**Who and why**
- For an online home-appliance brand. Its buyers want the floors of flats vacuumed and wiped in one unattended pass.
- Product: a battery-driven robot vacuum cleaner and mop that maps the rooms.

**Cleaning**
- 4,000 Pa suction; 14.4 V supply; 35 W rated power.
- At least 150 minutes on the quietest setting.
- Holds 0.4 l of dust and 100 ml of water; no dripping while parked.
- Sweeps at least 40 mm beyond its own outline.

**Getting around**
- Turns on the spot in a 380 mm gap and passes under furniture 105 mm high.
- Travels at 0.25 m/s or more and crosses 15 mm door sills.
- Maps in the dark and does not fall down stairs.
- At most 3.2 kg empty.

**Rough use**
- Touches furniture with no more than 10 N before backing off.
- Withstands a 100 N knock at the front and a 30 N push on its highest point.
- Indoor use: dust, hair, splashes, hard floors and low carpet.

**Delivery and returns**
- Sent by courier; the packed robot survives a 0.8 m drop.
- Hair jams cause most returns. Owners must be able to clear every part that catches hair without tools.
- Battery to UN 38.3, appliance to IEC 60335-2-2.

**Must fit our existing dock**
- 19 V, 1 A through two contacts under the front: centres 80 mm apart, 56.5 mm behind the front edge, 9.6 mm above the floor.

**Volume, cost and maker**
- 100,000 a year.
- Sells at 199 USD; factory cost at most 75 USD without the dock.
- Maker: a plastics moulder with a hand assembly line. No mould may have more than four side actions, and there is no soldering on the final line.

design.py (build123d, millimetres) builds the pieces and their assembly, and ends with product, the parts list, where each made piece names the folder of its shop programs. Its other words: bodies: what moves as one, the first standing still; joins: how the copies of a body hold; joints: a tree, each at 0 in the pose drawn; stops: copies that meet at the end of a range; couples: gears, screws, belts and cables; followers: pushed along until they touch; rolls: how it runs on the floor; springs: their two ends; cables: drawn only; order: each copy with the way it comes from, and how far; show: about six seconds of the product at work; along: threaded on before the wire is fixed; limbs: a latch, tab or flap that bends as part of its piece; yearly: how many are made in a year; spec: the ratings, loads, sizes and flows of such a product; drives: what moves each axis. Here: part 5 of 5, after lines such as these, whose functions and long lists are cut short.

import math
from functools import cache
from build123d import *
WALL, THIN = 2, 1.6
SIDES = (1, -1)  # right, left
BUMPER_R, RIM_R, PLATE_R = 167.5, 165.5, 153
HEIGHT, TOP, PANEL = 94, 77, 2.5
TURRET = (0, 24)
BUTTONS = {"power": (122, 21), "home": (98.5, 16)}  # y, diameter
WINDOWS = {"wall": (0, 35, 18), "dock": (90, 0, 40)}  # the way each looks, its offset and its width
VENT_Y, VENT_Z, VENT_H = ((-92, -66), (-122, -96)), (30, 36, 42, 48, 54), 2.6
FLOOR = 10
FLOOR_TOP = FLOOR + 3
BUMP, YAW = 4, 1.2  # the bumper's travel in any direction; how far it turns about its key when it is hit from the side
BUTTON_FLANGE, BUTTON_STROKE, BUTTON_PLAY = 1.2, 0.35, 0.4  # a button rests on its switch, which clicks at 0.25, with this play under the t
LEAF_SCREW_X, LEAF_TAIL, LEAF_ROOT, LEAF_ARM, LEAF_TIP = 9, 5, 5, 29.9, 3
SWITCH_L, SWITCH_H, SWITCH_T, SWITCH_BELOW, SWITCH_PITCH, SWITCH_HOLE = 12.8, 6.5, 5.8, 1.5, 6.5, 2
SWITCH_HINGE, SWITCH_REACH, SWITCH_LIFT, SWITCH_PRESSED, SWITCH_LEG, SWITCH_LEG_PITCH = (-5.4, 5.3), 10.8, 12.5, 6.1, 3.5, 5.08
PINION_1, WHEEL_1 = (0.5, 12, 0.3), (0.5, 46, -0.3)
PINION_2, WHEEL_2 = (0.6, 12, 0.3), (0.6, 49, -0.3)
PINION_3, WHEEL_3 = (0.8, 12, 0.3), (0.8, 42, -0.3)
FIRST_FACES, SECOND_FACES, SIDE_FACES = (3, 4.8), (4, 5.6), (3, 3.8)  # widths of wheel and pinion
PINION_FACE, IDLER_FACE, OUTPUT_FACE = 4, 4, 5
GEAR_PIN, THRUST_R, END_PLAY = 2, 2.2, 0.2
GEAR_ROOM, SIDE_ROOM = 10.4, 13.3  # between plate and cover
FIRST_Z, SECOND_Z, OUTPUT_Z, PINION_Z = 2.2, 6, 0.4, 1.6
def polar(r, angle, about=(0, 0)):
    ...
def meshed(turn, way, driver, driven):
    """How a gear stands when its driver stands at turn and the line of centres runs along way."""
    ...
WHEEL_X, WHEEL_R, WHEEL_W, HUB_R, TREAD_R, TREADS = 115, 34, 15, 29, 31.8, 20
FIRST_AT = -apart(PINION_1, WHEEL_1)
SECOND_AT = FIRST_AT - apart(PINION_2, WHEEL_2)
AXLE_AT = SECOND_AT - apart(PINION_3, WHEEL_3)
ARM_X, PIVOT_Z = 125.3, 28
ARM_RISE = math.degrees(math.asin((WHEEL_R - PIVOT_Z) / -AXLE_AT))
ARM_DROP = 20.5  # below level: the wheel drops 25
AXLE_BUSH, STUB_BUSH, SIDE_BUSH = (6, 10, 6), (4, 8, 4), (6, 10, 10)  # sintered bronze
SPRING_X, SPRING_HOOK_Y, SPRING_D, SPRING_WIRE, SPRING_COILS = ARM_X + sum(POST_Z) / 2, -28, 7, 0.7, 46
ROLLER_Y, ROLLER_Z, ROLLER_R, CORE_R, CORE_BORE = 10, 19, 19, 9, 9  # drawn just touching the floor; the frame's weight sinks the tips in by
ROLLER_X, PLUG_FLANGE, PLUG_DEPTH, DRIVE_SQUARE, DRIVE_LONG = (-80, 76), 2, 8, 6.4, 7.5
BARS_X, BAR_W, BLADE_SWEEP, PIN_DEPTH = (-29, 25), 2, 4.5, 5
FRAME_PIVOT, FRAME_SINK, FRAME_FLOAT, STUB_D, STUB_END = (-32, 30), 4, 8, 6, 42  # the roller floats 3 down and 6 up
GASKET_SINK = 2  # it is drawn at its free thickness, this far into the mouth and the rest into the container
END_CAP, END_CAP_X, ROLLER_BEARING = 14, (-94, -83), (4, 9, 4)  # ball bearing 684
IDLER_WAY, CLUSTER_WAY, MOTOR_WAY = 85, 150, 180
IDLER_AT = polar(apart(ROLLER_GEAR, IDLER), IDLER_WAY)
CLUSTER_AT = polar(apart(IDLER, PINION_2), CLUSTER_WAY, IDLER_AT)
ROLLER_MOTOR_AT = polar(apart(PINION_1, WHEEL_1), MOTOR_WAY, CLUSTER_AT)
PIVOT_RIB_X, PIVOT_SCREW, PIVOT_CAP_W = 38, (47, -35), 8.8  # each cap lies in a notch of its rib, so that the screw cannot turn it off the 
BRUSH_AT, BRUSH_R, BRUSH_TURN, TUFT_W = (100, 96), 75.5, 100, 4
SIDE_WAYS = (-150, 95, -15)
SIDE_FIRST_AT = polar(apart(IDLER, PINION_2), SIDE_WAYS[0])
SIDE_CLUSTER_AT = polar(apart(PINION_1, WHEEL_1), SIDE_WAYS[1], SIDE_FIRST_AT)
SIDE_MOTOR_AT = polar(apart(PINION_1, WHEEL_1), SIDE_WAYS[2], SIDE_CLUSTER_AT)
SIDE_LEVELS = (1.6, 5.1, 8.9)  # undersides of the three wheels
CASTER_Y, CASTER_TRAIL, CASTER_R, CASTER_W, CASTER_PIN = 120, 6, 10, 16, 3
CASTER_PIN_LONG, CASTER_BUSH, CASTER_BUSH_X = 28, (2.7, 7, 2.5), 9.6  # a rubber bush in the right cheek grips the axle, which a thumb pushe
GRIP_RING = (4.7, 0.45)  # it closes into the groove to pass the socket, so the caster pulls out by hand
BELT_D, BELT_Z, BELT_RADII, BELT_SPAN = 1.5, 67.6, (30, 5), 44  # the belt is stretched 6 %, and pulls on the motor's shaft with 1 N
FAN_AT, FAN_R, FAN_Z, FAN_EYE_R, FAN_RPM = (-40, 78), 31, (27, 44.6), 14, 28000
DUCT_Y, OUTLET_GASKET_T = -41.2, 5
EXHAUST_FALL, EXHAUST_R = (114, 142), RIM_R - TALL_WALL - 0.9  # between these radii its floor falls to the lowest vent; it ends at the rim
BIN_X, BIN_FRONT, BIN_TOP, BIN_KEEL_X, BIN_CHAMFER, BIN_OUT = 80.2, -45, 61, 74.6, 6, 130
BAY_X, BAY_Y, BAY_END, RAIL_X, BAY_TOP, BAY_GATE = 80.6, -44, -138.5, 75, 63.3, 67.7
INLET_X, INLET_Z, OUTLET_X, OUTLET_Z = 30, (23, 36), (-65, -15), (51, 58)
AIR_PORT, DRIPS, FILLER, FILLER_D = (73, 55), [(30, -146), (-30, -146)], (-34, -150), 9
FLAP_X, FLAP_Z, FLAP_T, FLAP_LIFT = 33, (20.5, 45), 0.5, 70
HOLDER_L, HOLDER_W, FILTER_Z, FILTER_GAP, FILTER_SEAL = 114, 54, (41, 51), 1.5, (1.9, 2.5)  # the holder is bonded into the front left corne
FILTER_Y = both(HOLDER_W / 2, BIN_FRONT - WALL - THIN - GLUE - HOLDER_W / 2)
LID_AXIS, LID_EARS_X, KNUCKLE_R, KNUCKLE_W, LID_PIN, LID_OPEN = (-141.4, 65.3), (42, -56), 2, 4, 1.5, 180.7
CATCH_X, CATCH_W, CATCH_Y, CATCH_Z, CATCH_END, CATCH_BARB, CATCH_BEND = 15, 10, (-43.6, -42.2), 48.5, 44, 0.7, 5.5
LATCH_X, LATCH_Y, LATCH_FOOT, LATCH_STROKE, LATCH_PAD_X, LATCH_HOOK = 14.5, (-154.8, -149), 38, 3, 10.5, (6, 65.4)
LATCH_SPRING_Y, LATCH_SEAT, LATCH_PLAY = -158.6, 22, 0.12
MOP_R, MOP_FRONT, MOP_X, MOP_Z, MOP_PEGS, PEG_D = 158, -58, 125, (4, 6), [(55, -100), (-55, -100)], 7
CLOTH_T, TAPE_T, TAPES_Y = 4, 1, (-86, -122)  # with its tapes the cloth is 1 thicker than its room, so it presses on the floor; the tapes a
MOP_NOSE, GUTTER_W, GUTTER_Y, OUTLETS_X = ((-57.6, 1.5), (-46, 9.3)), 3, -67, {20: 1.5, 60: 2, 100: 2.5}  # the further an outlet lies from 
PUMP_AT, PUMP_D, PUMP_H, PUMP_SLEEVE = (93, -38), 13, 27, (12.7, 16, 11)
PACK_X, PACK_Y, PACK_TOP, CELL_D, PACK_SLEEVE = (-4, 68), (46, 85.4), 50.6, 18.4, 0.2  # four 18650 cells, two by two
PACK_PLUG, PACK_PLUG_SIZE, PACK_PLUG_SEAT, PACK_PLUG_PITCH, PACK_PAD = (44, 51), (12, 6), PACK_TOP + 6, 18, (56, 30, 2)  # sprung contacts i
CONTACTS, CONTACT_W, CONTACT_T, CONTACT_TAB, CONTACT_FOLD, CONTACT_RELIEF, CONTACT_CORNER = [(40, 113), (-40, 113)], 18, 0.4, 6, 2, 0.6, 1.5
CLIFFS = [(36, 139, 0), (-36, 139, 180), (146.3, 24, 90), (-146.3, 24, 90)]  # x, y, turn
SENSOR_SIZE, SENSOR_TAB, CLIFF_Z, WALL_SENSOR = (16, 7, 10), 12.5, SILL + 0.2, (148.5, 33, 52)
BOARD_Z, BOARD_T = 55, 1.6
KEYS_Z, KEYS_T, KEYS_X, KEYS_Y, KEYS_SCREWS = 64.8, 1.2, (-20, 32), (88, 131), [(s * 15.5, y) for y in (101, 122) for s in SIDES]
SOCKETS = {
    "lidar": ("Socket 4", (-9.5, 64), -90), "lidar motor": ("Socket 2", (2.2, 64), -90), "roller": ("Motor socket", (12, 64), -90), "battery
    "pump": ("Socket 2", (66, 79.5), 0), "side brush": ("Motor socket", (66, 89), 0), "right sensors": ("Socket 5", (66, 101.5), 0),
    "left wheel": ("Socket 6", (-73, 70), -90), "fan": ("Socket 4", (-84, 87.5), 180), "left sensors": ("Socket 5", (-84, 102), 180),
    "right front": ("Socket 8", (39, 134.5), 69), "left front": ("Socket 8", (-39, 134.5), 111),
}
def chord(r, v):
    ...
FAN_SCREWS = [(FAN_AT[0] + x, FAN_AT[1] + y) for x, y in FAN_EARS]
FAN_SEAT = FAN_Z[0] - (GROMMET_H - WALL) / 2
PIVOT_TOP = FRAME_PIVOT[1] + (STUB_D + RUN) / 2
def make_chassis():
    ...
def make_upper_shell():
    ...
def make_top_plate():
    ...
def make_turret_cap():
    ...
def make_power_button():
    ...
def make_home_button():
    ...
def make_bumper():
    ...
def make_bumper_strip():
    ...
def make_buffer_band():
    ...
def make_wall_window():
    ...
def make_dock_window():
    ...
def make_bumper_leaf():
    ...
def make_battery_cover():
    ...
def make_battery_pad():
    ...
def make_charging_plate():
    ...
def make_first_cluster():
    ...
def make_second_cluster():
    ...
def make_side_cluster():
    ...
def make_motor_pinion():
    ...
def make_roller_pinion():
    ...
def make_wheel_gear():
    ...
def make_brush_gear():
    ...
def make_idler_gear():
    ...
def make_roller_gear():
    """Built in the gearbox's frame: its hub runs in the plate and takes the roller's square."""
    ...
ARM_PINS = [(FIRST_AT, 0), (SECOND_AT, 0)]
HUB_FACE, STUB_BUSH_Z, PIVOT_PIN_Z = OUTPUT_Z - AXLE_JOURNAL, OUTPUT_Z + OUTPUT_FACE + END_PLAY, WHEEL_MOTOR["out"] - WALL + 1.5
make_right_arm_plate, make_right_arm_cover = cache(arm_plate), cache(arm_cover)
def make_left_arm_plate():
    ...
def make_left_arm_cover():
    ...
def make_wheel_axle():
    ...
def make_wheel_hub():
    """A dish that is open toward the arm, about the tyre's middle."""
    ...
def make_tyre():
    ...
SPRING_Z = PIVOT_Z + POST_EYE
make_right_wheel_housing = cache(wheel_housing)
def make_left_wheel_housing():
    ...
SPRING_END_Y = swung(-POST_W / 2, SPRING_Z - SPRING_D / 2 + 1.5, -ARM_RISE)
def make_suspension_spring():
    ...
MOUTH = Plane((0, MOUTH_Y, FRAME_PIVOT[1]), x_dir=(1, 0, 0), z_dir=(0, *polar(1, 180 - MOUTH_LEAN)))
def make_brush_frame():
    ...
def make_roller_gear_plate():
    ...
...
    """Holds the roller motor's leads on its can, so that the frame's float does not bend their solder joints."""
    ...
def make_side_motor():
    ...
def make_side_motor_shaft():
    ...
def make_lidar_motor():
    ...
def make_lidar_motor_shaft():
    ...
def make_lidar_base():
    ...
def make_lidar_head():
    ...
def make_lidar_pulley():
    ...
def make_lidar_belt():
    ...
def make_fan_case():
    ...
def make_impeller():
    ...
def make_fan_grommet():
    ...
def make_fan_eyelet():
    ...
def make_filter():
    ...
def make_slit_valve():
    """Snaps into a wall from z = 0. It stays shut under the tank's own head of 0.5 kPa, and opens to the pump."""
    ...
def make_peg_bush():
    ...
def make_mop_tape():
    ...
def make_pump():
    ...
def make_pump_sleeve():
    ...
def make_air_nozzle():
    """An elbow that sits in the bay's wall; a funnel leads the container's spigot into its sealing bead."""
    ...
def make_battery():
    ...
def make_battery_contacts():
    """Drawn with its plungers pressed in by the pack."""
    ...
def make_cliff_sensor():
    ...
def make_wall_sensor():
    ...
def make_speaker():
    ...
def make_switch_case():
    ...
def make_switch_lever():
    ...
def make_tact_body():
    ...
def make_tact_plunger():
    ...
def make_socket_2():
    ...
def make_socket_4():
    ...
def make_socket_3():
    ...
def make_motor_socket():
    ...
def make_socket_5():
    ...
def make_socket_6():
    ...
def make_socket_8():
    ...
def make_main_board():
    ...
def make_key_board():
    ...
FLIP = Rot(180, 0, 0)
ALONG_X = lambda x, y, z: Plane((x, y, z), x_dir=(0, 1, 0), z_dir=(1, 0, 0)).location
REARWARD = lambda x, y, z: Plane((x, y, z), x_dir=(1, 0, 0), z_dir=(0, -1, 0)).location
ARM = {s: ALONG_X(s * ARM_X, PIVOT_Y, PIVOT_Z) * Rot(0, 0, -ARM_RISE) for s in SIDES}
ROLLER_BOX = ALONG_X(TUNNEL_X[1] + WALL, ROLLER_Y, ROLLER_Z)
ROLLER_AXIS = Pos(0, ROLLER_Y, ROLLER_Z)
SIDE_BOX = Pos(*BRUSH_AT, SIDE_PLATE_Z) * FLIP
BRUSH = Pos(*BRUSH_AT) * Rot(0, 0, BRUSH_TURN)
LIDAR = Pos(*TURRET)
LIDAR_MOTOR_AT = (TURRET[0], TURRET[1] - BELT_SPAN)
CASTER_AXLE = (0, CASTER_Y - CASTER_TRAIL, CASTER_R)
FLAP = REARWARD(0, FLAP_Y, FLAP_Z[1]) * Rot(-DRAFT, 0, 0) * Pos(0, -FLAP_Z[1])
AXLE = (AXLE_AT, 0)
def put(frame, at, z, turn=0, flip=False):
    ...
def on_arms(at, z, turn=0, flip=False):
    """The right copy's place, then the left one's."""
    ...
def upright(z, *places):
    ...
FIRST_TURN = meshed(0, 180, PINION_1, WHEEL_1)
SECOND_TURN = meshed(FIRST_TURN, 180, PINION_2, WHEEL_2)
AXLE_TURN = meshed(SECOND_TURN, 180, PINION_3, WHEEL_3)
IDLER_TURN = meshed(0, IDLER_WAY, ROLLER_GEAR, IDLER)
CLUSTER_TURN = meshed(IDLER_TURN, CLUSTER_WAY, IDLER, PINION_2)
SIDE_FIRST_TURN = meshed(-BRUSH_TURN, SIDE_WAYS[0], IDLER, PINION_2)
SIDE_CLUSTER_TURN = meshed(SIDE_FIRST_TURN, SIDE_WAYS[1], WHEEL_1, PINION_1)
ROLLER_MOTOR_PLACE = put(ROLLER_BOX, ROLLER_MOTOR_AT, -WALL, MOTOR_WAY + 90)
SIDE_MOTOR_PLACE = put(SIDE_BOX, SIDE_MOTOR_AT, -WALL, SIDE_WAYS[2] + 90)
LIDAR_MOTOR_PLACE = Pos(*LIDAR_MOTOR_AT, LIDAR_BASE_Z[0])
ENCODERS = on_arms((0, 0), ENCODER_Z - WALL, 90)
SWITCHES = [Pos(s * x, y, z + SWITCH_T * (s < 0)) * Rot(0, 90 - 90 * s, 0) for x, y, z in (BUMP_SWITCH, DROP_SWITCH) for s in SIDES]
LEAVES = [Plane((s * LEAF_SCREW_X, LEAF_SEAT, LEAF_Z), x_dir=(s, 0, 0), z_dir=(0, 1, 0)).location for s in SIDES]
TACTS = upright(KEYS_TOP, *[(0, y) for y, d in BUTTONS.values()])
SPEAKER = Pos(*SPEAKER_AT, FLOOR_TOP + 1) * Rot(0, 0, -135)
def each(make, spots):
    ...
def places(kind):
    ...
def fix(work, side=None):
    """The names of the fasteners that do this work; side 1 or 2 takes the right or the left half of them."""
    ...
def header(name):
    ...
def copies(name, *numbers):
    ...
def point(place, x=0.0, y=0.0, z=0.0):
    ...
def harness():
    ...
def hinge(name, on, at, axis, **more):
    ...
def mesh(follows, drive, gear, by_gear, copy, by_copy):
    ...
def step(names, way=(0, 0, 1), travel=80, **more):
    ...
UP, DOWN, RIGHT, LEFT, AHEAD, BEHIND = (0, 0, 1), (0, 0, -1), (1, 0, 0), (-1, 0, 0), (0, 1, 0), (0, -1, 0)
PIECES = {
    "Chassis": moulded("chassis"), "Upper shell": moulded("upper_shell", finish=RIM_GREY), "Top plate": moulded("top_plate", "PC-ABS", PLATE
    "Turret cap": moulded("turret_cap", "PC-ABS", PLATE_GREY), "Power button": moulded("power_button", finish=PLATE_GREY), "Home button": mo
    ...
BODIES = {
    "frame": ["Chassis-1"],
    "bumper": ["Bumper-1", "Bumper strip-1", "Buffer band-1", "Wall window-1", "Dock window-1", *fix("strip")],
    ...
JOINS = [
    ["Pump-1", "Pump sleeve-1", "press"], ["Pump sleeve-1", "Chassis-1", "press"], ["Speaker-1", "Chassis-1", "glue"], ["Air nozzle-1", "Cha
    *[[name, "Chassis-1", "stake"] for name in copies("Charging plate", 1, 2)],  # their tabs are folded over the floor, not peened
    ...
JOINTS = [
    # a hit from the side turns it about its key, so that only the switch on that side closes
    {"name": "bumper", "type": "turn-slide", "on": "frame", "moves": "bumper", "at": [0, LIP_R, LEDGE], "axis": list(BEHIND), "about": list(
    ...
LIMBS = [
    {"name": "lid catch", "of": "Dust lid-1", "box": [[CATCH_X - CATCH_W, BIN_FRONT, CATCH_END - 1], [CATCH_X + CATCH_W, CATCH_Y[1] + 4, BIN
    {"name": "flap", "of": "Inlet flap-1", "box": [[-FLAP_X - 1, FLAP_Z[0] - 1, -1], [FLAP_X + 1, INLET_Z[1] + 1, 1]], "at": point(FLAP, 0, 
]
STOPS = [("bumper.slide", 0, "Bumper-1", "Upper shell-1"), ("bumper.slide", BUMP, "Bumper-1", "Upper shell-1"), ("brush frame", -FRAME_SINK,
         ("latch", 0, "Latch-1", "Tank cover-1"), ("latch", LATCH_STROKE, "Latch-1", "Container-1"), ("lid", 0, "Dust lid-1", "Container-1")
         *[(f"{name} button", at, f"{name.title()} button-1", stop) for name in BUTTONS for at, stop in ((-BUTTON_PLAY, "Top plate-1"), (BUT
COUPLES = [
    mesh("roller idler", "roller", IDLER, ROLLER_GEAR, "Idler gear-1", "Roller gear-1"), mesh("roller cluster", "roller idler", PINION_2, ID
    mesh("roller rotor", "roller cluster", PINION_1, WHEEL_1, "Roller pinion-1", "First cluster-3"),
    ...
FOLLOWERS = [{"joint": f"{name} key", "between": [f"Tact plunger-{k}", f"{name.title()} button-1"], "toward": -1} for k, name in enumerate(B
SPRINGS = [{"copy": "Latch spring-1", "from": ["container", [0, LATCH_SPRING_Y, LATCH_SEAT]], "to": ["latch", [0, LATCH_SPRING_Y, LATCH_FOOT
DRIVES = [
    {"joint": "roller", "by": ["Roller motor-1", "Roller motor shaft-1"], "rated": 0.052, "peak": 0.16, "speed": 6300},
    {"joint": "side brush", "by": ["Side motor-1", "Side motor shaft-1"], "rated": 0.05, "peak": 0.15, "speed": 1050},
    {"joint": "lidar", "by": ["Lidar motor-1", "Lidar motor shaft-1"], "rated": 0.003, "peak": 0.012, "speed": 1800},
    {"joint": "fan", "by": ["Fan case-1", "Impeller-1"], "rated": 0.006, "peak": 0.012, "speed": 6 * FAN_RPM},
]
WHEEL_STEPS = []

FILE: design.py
for n, (s, side) in enumerate(zip(SIDES, ("right", "left")), 1):
    arm, wheel, out, inward = f"{side} arm", f"{side} wheel", (s, 0, 0), (-s, 0, 0)
    plate, cover, housing = (f"{side.title()} {name}-1" for name in ("arm plate", "arm cover", "wheel housing"))
    one = lambda name: f"{name}-{n}"
    BODIES |= {
        arm: [plate, cover, *map(one, ("Wheel motor", "Encoder board", "Axle bush", "Stub bush", "Pivot pin")), *fix("arms", n), *fix("wheel motors", n), *fix("arm pins", n)],
        wheel: [*map(one, ("Wheel axle", "Wheel gear", "Wheel hub", "Tyre")), *fix("hubs", n)], f"{side} second": [one("Second cluster")], f"{side} first": [one("First cluster")],
        f"{side} rotor": [*map(one, ("Wheel motor shaft", "Motor pinion", "Encoder magnet"))], f"{side} bump lever": [one("Switch lever")], f"{side} drop lever": [f"Switch lever-{n + 2}"],
    }
    JOINS += [[one("Axle bush"), plate, "press"], [one("Stub bush"), cover, "press"], [cover, one("Pivot pin"), "overmould"], *[[plate, pin, "overmould"] for pin in fix("arm pins", n)],
              [one("Encoder board"), one("Wheel motor"), "solder"], [one("Encoder magnet"), one("Wheel motor shaft"), "glue"], [one("Motor pinion"), one("Wheel motor shaft"), "press"],
              [one("Wheel gear"), one("Wheel axle"), "overmould"], [one("Tyre"), one("Wheel hub"), "overmould"]]
    JOINTS += [hinge(arm, "frame", point(ARM[s]), RIGHT, range=[0, ARM_RISE + ARM_DROP], lifted=True),
               *[hinge(f"{side} {name}", arm, point(ARM[s], x), LEFT) for name, x in (("wheel", AXLE_AT), ("second", SECOND_AT), ("first", FIRST_AT), ("rotor", 0))],
               *[hinge(f"{side} {name} lever", "frame", point(SWITCHES[k], *SWITCH_HINGE, SWITCH_T / 2), (0, 0, -s), range=[0, 10.5]) for name, k in (("bump", n - 1), ("drop", n + 1))]]
    STOPS += [(arm, 0, cover, housing), (arm, ARM_RISE + ARM_DROP, cover, housing)]
    COUPLES += [mesh(f"{side} second", wheel, PINION_3, WHEEL_3, one("Second cluster"), one("Wheel gear")), mesh(f"{side} first", f"{side} second", PINION_2, WHEEL_2, one("First cluster"), one("Second cluster")),
                mesh(f"{side} rotor", f"{side} first", PINION_1, WHEEL_1, one("Motor pinion"), one("First cluster"))]
    FOLLOWERS += [{"joint": f"{side} bump lever", "between": [one("Switch lever"), "Bumper-1"], "toward": -1}, {"joint": f"{side} drop lever", "between": [f"Switch lever-{n + 2}", plate], "toward": -1}]
    SPRINGS += [{"copy": one("Suspension spring"), "from": ["frame", [s * SPRING_X, SPRING_HOOK_Y, SPRING_Z]], "to": [arm, [s * SPRING_X, SPRING_END_Y, SPRING_Z]]},
                {"copy": one("Bumper leaf"), "from": ["frame", point(LEAVES[n - 1])], "to": ["bumper", point(LEAVES[n - 1], LEAF_ROOT + LEAF_ARM, 0, 1.8)]}]
    DRIVES += [{"joint": wheel, "by": [one("Wheel motor"), one("Wheel motor shaft")], "rated": 0.3, "peak": 0.7, "speed": 505}]
    WHEEL_STEPS += [{"group": f"{side} module", "steps": [
        {"put": [plate]}, step(fix("arm pins", n), out, 25), step(one("Axle bush"), out, 25), step([one("Wheel motor"), one("Wheel motor shaft")], inward, 50), step(fix("wheel motors", n), out, 20),
        step(one("Motor pinion"), out, 20), step(one("Encoder board"), inward, 20), step(one("Encoder magnet"), inward, 20), 
        {"group": f"{side} output", "steps": [{"put": [one("Wheel axle")]}, step(one("Wheel gear"), out, 20)]}, step(f"@{side} output", out, 30),
        step(one("First cluster"), out, 20), step(one("Second cluster"), out, 20), 
        {"group": f"{side} cover", "steps": [{"put": [cover]}, step(one("Pivot pin"), out, 20), step(one("Stub bush"), inward, 20)]}, step(f"@{side} cover", out, 25), step(fix("arms", n), out, 20),
        {"group": f"{side} tyre", "steps": [{"put": [one("Wheel hub")]}, step(one("Tyre"), out, 20)]}, step(f"@{side} tyre", inward, 45), step(fix("hubs", n), inward, 45)]}, step(f"@{side} module"), step(housing), step(fix("housings", n))]

ORDER = [
    {"put": ["Chassis-1"]},
    step(copies("Charging plate", 1, 2), DOWN, 20), step([*copies("Cliff sensor", 1, 2, 3, 4), "Speaker-1", "Pump sleeve-1", "Air nozzle-1"]), step("Pump-1"), step(fix("cliffs")),
    {"group": "caster", "steps": [{"put": ["Caster fork-1"]}, step("Caster stem-1", DOWN, 50), step("Caster bush-1", RIGHT, 15), step("Caster roller-1", DOWN, 30), step("Caster axle-1", RIGHT, 40), step("Stem clip-1", UP, 10)]},
    step("@caster", DOWN, 45),
    *WHEEL_STEPS,
    *[step([f"Switch case-{k}", f"Switch lever-{k}"]) for k in (1, 2, 3, 4)], step(fix("switches")), step(copies("Suspension spring", 1, 2)),
    {"group": "brush unit", "steps": [
        {"put": ["Roller gear plate-1"]}, step(fix("roller pins"), RIGHT, 25), step(["Roller motor-1", "Roller motor shaft-1"], LEFT, 30), step(fix("roller motor"), RIGHT, 20), step("Roller pinion-1", RIGHT, 20),
        step("First cluster-3", RIGHT, 20), step("Idler gear-1", RIGHT, 20), step("Roller gear-1", RIGHT, 25), step("Roller gear cover-1", RIGHT, 25), step(fix("roller box"), RIGHT, 20),
        step("Brush frame-1", LEFT, 60), step(fix("roller feet"), RIGHT, 25), step("Inlet gasket-1", BEHIND, 20), {"put": ["Cable tie-1"], "in_place": "tied"}]},
    step("@brush unit"), step(copies("Pivot cap", 1, 2)), step(fix("pivots")),
    {"group": "side drive", "steps": [
        {"put": ["Side gear plate-1"]}, step(fix("side pins"), DOWN, 25), step(["Side motor-1", "Side motor shaft-1"], UP, 30), step(fix("side motor"), DOWN, 20), step("Motor pinion-3", DOWN, 20),
        step("Side cluster-1", DOWN, 20), step("First cluster-4", DOWN, 20),
        {"group": "side output", "steps": [{"put": ["Side gear case-1"]}, step("Side bush-1", UP, 30),
                                           {"group": "side shaft", "steps": [{"put": ["Brush shaft-1"]}, step("Brush gear-1", UP, 20)]}, step("@side shaft", UP, 40)]}, step("@side output", DOWN, 25)]},
    step("@side drive"), step(fix("side box")),
    {"group": "blower", "steps": [{"put": ["Fan case-1", "Impeller-1"]}, step(copies("Fan grommet", 1, 2, 3), UP, 30), step("Fan gasket-1", UP, 20)]}, step("@blower"), step(copies("Fan eyelet", 1, 2, 3)), step(fix("fan")),
    {"group": "duct", "steps": [{"put": ["Intake duct-1"]}, step("Duct lid-1", UP, 20), step("Outlet gasket-1", BEHIND, 20)]}, step("@duct"), step(fix("duct")),
    step(["Exhaust duct-1", "Wall sensor-1"]), step(fix("exhaust") + fix("wall sensor")), step(copies("Bumper leaf", 1, 2), AHEAD, 20), step(fix("leaves"), AHEAD, 20),
    step("Battery contacts-1"), step(fix("contacts")),
    {"group": "electronics", "steps": [{"put": ["Main board-1"]}, step([header(name) for name in SOCKETS], UP, 10)]}, step("@electronics"), step(fix("board")),
    {"group": "bin", "steps": [
        {"put": ["Container-1"]}, step("Latch spring-1", UP, 30), step("Latch-1", UP, 40), step("Tank cover-1", UP, 20), step("Fill plug-1", UP, 15),
        step([*copies("Slit valve", 1, 2), *copies("Peg bush", 1, 2)], DOWN, 10), step("Slit valve-3", AHEAD, 15),
        {"group": "holder", "steps": [{"put": ["Filter holder-1"]}, step("Inlet flap-1", AHEAD, 10)]}, step("@holder", UP, 45),
        {"group": "cassette", "steps": [{"put": ["Filter-1"]}, step("Filter seal-1", UP, 15)]}, step("@cassette", UP, 35),
        {"group": "lid", "steps": [{"put": ["Dust lid-1"]}, step(["Dust lip-1", "Filter lip-1"], DOWN, 15)]}, step("@lid", UP, 25), step("Lid pin-1", RIGHT, 12), step("Lid pin-2", LEFT, 12)]}, step("@bin", BEHIND, 140),
    {"group": "top", "steps": [
        {"put": ["Upper shell-1"]}, step("Turret cap-1", DOWN), step(fix("cap"), UP, 30),
        {"group": "scanner", "steps": [{"put": ["Lidar base-1", "Lidar head-1"]}, step(["Lidar motor-1", "Lidar motor shaft-1"], DOWN, 30), step(fix("lidar motor"), UP, 30), step("Lidar pulley-1", UP, 30),
                                       {"put": ["Lidar belt-1"], "in_place": "wound"}]},  # the endless belt is stretched over both pulleys
        step("@scanner", DOWN), step(fix("lidar"), DOWN),
        {"group": "keypad", "steps": [{"put": ["Key board-1"]}, *[step([f"Tact body-{k}", f"Tact plunger-{k}"], UP, 10) for k in (1, 2)], step(header("key board"), UP, 10)]}, step("@keypad", DOWN), step(fix("keys"), DOWN)]},
    step("@top"), step(fix("shell"), DOWN),
    {"group": "fender", "steps": [{"put": ["Bumper-1"]}, step("Wall window-1", RIGHT, 15), step("Dock window-1", AHEAD, 15), step("Buffer band-1", AHEAD, 30)]},
    step("@fender"), step("Bumper strip-1", DOWN, 30), step(fix("strip"), DOWN, 30), step(["Power button-1", "Home button-1"], UP, 20), step("Top plate-1", UP, 40),
    step("Battery-1", DOWN, 55), {"group": "hatch", "steps": [{"put": ["Battery cover-1"]}, step("Battery pad-1", UP, 10)]}, step("@hatch", DOWN, 20), step(fix("battery"), DOWN, 20),
    {"group": "brush roller", "steps": [
        {"put": ["Roller core-1"]}, step(copies("Roller blade", 1, 2) + copies("Bristle row", 1, 2), RIGHT, 160), step("Drive plug-1", RIGHT, 20),
        {"group": "idle plug", "steps": [{"put": ["Roller pin-1"]}, step("Idle plug-1", RIGHT, 15)]}, step("@idle plug", LEFT, 20),
        {"group": "idle end", "steps": [{"put": ["End cap-1"]}, step(["Bearing outer ring-1", "Bearing inner ring-1"], RIGHT, 15)]}, step("@idle end", LEFT, 20)]},
    {"put": ["@brush roller"], "path": [[-7, 0, 0], [0, 0, -50]]},
    {"group": "guard", "steps": [{"put": ["Roller guard-1"]}, step("Scraper-1", UP, 15)]}, step("@guard", DOWN, 30),
    {"group": "sweeper", "steps": [{"put": ["Brush hub-1"]}, *[step(f"Tuft-{k + 1}", (*polar(1, BRUSH_TURN + 120 * k), 0), 15) for k in range(3)]]}, step("@sweeper", DOWN, 20),
    {"group": "mop", "steps": [{"put": ["Mop plate-1"]}, step(copies("Mop tape", 1, 2), DOWN, 10), step("Mop cloth-1", DOWN, 10)]}, step("@mop", DOWN, 15),
]

product = {
    "name": "Robot vacuum cleaner and mop with laser mapping",
    "yearly": 100000,
    "pieces": PIECES, "bodies": BODIES, "joins": JOINS, "joints": JOINTS, "couples": COUPLES, "followers": FOLLOWERS, "springs": SPRINGS, "limbs": LIMBS, "drives": DRIVES,
    "stops": [{"joint": joint, "at": at, "between": pair} for joint, at, *pair in STOPS],
    # the wheels are driven separately and steer by their difference; here they roll straight
    "rolls": {"along": list(AHEAD), "wheels": [["right wheel", "Tyre-1"], ["left wheel", "Tyre-2"], ["caster roller", "Caster roller-1"]]},
    # Rails. Pack: 14.4 V, 3.2 Ah; 2.4 A at the rated 35 W, 3.9 A with every load at its rating, 8.5 A with all at their peaks; contacts, plug and fuse bear 10 A.
    #   Power latch: the power button closes it, the controller holds it and lets it go; off, the robot draws 15 uA. Dock: 19 V, 1 A through the two plates.
    #   5 V, 2 A: step-down converter, fed by the latch or the dock, for lidar, its motor, pump and amplifier. 3.3 V, 0.8 A: regulator, for controller, radio, gyroscope and sensors.
    #   Motor rail: the pack behind a switch that the controller opens when the power button or a drop switch says stop.
    #   Charger: a chip that runs from the dock alone, 0.74 A up to 16.8 V, with trickle and thermistor. 46 Wh last 170 minutes at the lowest setting's 16 W.
    # Loads. Each wheel motor (0.5 A, limited to 1.6): an H-bridge; its encoder: a timer input; both by the wheel's 6-way cable.
    #   Roller (0.9 A, limited to 2.5): an H-bridge with a shunt. Side brush (0.3 A, 0.9 A peak): a low-side switch with a shunt and a resettable fuse. Both have XH plugs.
    #   Lidar motor (0.1 A), pump (0.1 A): a low-side switch and a 2-way PH lead each.
    #   Fan (1.5 A): its own driver; supply, PWM and tachometer by a 4-way cable. Lidar (0.2 A): switched 5 V and a serial line, 4-way.
    #   Front cliff sensor, bumper switch, charging plate (and the speaker, left): each side's 8-way front socket.
    #   Side cliff sensor, drop switch (and the wall sensor, right): each side's 5-way sensor socket. Buttons: 4-way cable. Two dock receivers: on the main board.
    "cables": harness(),
    "order": ORDER,
    "show": [
        {"move": {"power button": BUTTON_STROKE}, "seconds": 0.2},
        {"move": {"power button": 0, "lidar": 720, "fan": 1440, "flap": FLAP_LIFT}, "seconds": 0.6},
        {"move": {"roll": 300, "lidar": 2520, "fan": 5040, "side brush": 1080, "roller": 2160}, "seconds": 2.2, "steady": True},
        {"move": {"bumper.slide": BUMP, "brush frame": FRAME_FLOAT}, "seconds": 0.4},
        {"move": {"roll": 100, "bumper.slide": 0, "brush frame": 0, "lidar": 3960, "fan": 7920, "side brush": 1800, "roller": 3600}, "seconds": 1.6},
        {"move": {"caster swivel": 180, "flap": 0, "latch": LATCH_STROKE}, "seconds": 0.4},
        {"move": {"container": BIN_OUT}, "seconds": 0.8},
        {"move": {"lid catch": CATCH_BEND}, "seconds": 0.1},
        {"move": {"lid": 100}, "seconds": 0.6},
    ],
    "spec": {
        "size": [2 * BUMPER_R + 5, None, HEIGHT], "volts": 14.4, "watts": 35,
        "grams": 2850,
        "loads": [{"on": "Bumper-1", "newtons": 100, "way": list(BEHIND), "at": [0, BUMPER_R, 40]}],  # a knock at full speed; after its travel the bumper's lip lands on the shell and its strip on five lugs
        "flows": [{"of": "air", "bar": 0.04, "in": [0, ROLLER_Y - 24, FRAME_PIVOT[1]], "out": [0, BIN_FRONT - 25, FILTER_Z[0] - 5], "open": {"flap": FLAP_LIFT}, "bore": 10},
                  {"of": "air", "bar": 0.04, "in": [FAN_AT[0], FILTER_Y[1] - 10, sum(OUTLET_Z) / 2], "out": [-chord(EXHAUST_R - 4, sum(VENT_Y[0]) / 2), sum(VENT_Y[0]) / 2, VENT_Z[2]], "bore": 5},
                  {"of": "water", "bar": 0.02, "in": [*FILLER, BIN_TOP - 8], "out": [max(OUTLETS_X), GUTTER_Y, MOP_Z[1] + 1], "bore": 1}],
    },
}

if __name__ == "__main__":
    assembly = Compound(children=[
        Location() * make_chassis(),  # Chassis-1
        Location() * make_upper_shell(),  # Upper shell-1
        Location() * make_top_plate(),  # Top plate-1
        LIDAR * make_turret_cap(),  # Turret cap-1
        Pos(0, BUTTONS["power"][0]) * make_power_button(),  # Power button-1
        Pos(0, BUTTONS["home"][0]) * make_home_button(),  # Home button-1
        Location() * make_bumper(),  # Bumper-1
        Location() * make_bumper_strip(),  # Bumper strip-1
        Location() * make_buffer_band(),  # Buffer band-1
        Location() * make_wall_window(),  # Wall window-1
        Rot(0, 0, WINDOWS["dock"][0]) * make_dock_window(),  # Dock window-1
        *each(make_bumper_leaf, LEAVES),  # Bumper leaf
        Location() * make_battery_cover(),  # Battery cover-1
        Location() * make_battery(),  # Battery-1
        Pos(*PACK_PLUG) * make_battery_contacts(),  # Battery contacts-1

        Pos(sum(PACK_X) / 2 - 2, sum(PACK_Y) / 2, FLOOR + WALL) * make_battery_pad(),  # Battery pad-1
        *each(make_charging_plate, upright(FLOOR - CONTACT_T, *CONTACTS)),  # Charging plate
        ARM[1] * make_right_arm_plate(),  # Right arm plate-1
        ARM[-1] * make_left_arm_plate(),  # Left arm plate-1
        ARM[1] * make_right_arm_cover(),  # Right arm cover-1
        ARM[-1] * make_left_arm_cover(),  # Left arm cover-1
        Location() * make_right_wheel_housing(),  # Right wheel housing-1
        Location() * make_left_wheel_housing(),  # Left wheel housing-1
        *each(make_wheel_motor, on_arms((0, 0), -WALL, 90)),  # Wheel motor
        *each(make_wheel_motor_shaft, on_arms((0, 0), -WALL)),  # Wheel motor shaft
        *each(make_encoder_board, ENCODERS),  # Encoder board
        *each(make_encoder_magnet, on_arms((0, 0), ENCODER_Z - WALL - 4.5)),  # Encoder magnet
        *each(make_motor_pinion, [*on_arms((0, 0), PINION_Z), put(SIDE_BOX, SIDE_MOTOR_AT, SIDE_LEVELS[0] - 0.5, meshed(SIDE_CLUSTER_TURN, SIDE_WAYS[2], WHEEL_1, PINION_1))]),  # Motor pinion
        *each(make_first_cluster, [*on_arms(ARM_PINS[0], FIRST_Z, FIRST_TURN), put(ROLLER_BOX, CLUSTER_AT, FIRST_Z, CLUSTER_TURN), put(SIDE_BOX, SIDE_FIRST_AT, SIDE_LEVELS[1], SIDE_FIRST_TURN)]),  # First cluster
        *each(make_second_cluster, on_arms(ARM_PINS[1], SECOND_Z + SECOND_FACES[0], SECOND_TURN, True)),  # Second cluster
        *each(make_wheel_gear, on_arms(AXLE, OUTPUT_Z, AXLE_TURN)),  # Wheel gear
        *each(make_wheel_axle, on_arms(AXLE, OUTPUT_Z, AXLE_TURN)),  # Wheel axle
        *each(make_axle_bush, on_arms(AXLE, -AXLE_BUSH[2])),  # Axle bush
        *each(make_stub_bush, on_arms(AXLE, STUB_BUSH_Z)),  # Stub bush
        *each(make_pivot_pin, on_arms((0, 0), PIVOT_PIN_Z)),  # Pivot pin
        *each(make_wheel_hub, on_arms(AXLE, WHEEL_X - ARM_X, AXLE_TURN)),  # Wheel hub
        *each(make_tyre, on_arms(AXLE, WHEEL_X - ARM_X, AXLE_TURN)),  # Tyre
        *each(make_suspension_spring, [REARWARD(s * SPRING_X, SPRING_END_Y, SPRING_Z) for s in SIDES]),  # Suspension spring
        Location() * make_brush_frame(),  # Brush frame-1
        ROLLER_BOX * make_roller_gear_plate(),  # Roller gear plate-1
        ROLLER_BOX * make_roller_gear_cover(),  # Roller gear cover-1
        ROLLER_MOTOR_PLACE * make_roller_motor(),  # Roller motor-1
        ROLLER_MOTOR_PLACE * make_roller_motor_shaft(),  # Roller motor shaft-1
        Location() * make_cable_tie(),  # Cable tie-1
        put(ROLLER_BOX, ROLLER_MOTOR_AT, PINION_Z, meshed(CLUSTER_TURN, MOTOR_WAY, WHEEL_1, PINION_1)) * make_roller_pinion(),  # Roller pinion-1
        put(ROLLER_BOX, IDLER_AT, SECOND_Z, IDLER_TURN) * make_idler_gear(),  # Idler gear-1
        ROLLER_BOX * make_roller_gear(),  # Roller gear-1
        ROLLER_AXIS * Rot(45, 0, 0) * make_roller_core(),  # Roller core-1
        ALONG_X(ROLLER_X[1], ROLLER_Y, ROLLER_Z) * make_drive_plug(),  # Drive plug-1
        ALONG_X(ROLLER_X[0], ROLLER_Y, ROLLER_Z) * FLIP * make_idle_plug(),  # Idle plug-1
        ALONG_X(ROLLER_X[0] + PIN_DEPTH, ROLLER_Y, ROLLER_Z) * FLIP * make_roller_pin(),  # Roller pin-1
        ALONG_X(END_CAP_X[1], ROLLER_Y, ROLLER_Z) * FLIP * make_end_cap(),  # End cap-1
        ALONG_X(END_CAP_X[1], ROLLER_Y, ROLLER_Z) * FLIP * make_bearing_inner_ring(),  # Bearing inner ring-1
        ALONG_X(END_CAP_X[1], ROLLER_Y, ROLLER_Z) * FLIP * make_bearing_outer_ring(),  # Bearing outer ring-1
        *each(make_roller_blade, [ROLLER_AXIS * Rot(a, 0, 0) for a in (45, 225)]),  # Roller blade
        *each(make_bristle_row, [ROLLER_AXIS * Rot(a, 0, 0) for a in (135, 315)]),  # Bristle row
        Location() * make_roller_guard(),  # Roller guard-1
        SCRAPER.location * make_scraper(),  # Scraper-1
        *each(make_pivot_cap, [Pos(s * PIVOT_SCREW[0], PIVOT_SCREW[1], PIVOT_TOP) * Rot(0, 0, 90 - 90 * s) for s in SIDES]),  # Pivot cap
        MOUTH.offset(-GASKET_SINK).location * make_inlet_gasket(),  # Inlet gasket-1
        SIDE_BOX * make_side_gear_plate(),  # Side gear plate-1
        SIDE_BOX * make_side_gear_case(),  # Side gear case-1
        SIDE_MOTOR_PLACE * make_side_motor(),  # Side motor-1
        SIDE_MOTOR_PLACE * make_side_motor_shaft(),  # Side motor shaft-1
        put(SIDE_BOX, SIDE_CLUSTER_AT, SIDE_LEVELS[0], SIDE_CLUSTER_TURN) * make_side_cluster(),  # Side cluster-1
        put(SIDE_BOX, (0, 0), SIDE_LEVELS[2], -BRUSH_TURN) * make_brush_gear(),  # Brush gear-1
        put(SIDE_BOX, (0, 0), SIDE_LEVELS[2] + IDLER_FACE, -BRUSH_TURN, True) * make_brush_shaft(),  # Brush shaft-1
        put(SIDE_BOX, (0, 0), SIDE_ROOM - END_PLAY) * make_side_bush(),  # Side bush-1
        BRUSH * make_brush_hub(),  # Brush hub-1
        *each(make_tuft, [BRUSH * Rot(0, 0, 120 * k) for k in range(3)]),  # Tuft
        Pos(0, CASTER_Y) * make_caster_fork(),  # Caster fork-1
        Pos(0, CASTER_Y, STEM_FOOT) * make_caster_stem(),  # Caster stem-1
        Pos(0, CASTER_Y, STEM_FOOT + STEM_LONG + GRIP_RING[1] / 2) * make_stem_clip(),  # Stem clip-1
        ALONG_X(*CASTER_AXLE) * make_caster_roller(),  # Caster roller-1
        ALONG_X(*CASTER_AXLE) * Pos(0, 0, -CASTER_PIN_LONG / 2) * make_caster_axle(),  # Caster axle-1
        ALONG_X(*CASTER_AXLE) * Pos(0, 0, CASTER_BUSH_X) * make_caster_bush(),  # Caster bush-1
        LIDAR * make_lidar_base(),  # Lidar base-1
        LIDAR * make_lidar_head(),  # Lidar head-1
        LIDAR_MOTOR_PLACE * make_lidar_motor(),  # Lidar motor-1
        LIDAR_MOTOR_PLACE * make_lidar_motor_shaft(),  # Lidar motor shaft-1
        Pos(*LIDAR_MOTOR_AT) * make_lidar_pulley(),  # Lidar pulley-1
        Pos(*TURRET, BELT_Z) * make_lidar_belt(),  # Lidar belt-1
        Pos(*FAN_AT) * make_fan_case(),  # Fan case-1
        Pos(*FAN_AT) * make_impeller(),  # Impeller-1
        *each(make_fan_grommet, upright(FAN_SEAT, *FAN_SCREWS)),  # Fan grommet
        *each(make_fan_eyelet, upright(FAN_SEAT, *FAN_SCREWS)),  # Fan eyelet
        Pos(*FAN_AT, FAN_Z[1]) * make_fan_gasket(),  # Fan gasket-1
        Location() * make_intake_duct(),  # Intake duct-1
        Location() * make_duct_lid(),  # Duct lid-1
        Location() * make_exhaust_duct(),  # Exhaust duct-1
        REARWARD(sum(OUTLET_X) / 2, DUCT_Y, sum(OUTLET_Z) / 2 - 0.5) * make_outlet_gasket(),  # Outlet gasket-1
        Location() * make_container(),  # Container-1
        Location() * make_tank_cover(),  # Tank cover-1
        Pos(*FILLER, BIN_TOP + WALL) * make_fill_plug(),  # Fill plug-1
        Location() * make_dust_lid(),  # Dust lid-1
        *each(make_lid_pin, [ALONG_X(x - s * 1.5 * KNUCKLE_W, *LID_AXIS) * Rot(90 - 90 * s, 0, 0) for x, s in zip(LID_LUGS_X, SIDES)]),  # Lid pin
        FLAP * make_inlet_flap(),  # Inlet flap-1
        Location() * make_filter_holder(),  # Filter holder-1
        Location() * make_filter(),  # Filter-1
        Pos(0, 0, (sum(FILTER_Z) - FILTER_SEAL[1]) / 2) * make_filter_seal(),  # Filter seal-1
        Location() * make_dust_lip(),  # Dust lip-1
        Location() * make_filter_lip(),  # Filter lip-1
        *each(make_slit_valve, [*upright(FLOOR, *DRIPS), REARWARD(AIR_PORT[0], AIR_FACE, AIR_PORT[1])]),  # Slit valve
        *each(make_peg_bush, upright(FLOOR, *MOP_PEGS)),  # Peg bush
        Location() * make_latch(),  # Latch-1
        Pos(0, LATCH_SPRING_Y, LATCH_SEAT) * make_latch_spring(),  # Latch spring-1
        Location() * make_mop_plate(),  # Mop plate-1
        *each(make_mop_tape, upright(MOP_Z[0] - TAPE_T, *[(0, y) for y in TAPES_Y])),  # Mop tape
        Pos(0, 0, MOP_Z[0] - CLOTH_T) * make_mop_cloth(),  # Mop cloth-1
        Pos(*PUMP_AT, FLOOR_TOP) * make_pump(),  # Pump-1
        Pos(*PUMP_AT, FLOOR_TOP) * make_pump_sleeve(),  # Pump sleeve-1
        REARWARD(AIR_PORT[0], BAY_Y, AIR_PORT[1]) * make_air_nozzle(),  # Air nozzle-1
        SPEAKER * make_speaker(),  # Speaker-1
        *each(make_cliff_sensor, [Pos(x, y, CLIFF_Z) * Rot(0, 0, turn) for x, y, turn in CLIFFS]),  # Cliff sensor
        Pos(*WALL_SENSOR) * Rot(0, 0, 90) * make_wall_sensor(),  # Wall sensor-1
        *each(make_switch_case, SWITCHES),  # Switch case
        *each(make_switch_lever, SWITCHES),  # Switch lever
        Pos(0, 0, BOARD_Z) * make_main_board(),  # Main board-1
        Pos(0, 0, KEYS_Z) * make_key_board(),  # Key board-1
        *each(make_tact_body, TACTS),  # Tact body
        *each(make_tact_plunger, TACTS),  # Tact plunger
        *each(make_socket_2, places("Socket 2")),  # Socket 2
        *each(make_socket_4, places("Socket 4")),  # Socket 4
        *each(make_socket_3, places("Socket 3")),  # Socket 3
        *each(make_motor_socket, places("Motor socket")),  # Motor socket
        *each(make_socket_5, places("Socket 5")),  # Socket 5
        *each(make_socket_6, places("Socket 6")),  # Socket 6
        *each(make_socket_8, places("Socket 8")),  # Socket 8
        *each(make_gear_pin, places("Gear pin")),  # Gear pin
        *each(make_long_gear_pin, places("Long gear pin")),  # Long gear pin
        *each(make_large_screw, places("Large screw")),  # Large screw
        *each(make_long_screw, places("Long screw")),  # Long screw
        *each(make_switch_screw, places("Switch screw")),  # Switch screw
        *each(make_small_screw, places("Small screw")),  # Small screw
        *each(make_medium_screw, places("Medium screw")),  # Medium screw
        *each(make_fan_screw, places("Fan screw")),  # Fan screw
        *each(make_sunk_screw, places("Sunk screw")),  # Sunk screw
        *each(make_m2_screw, places("M2 screw")),  # M2 screw
        *each(make_m25_screw, places("M25 screw")),  # M25 screw
    ])
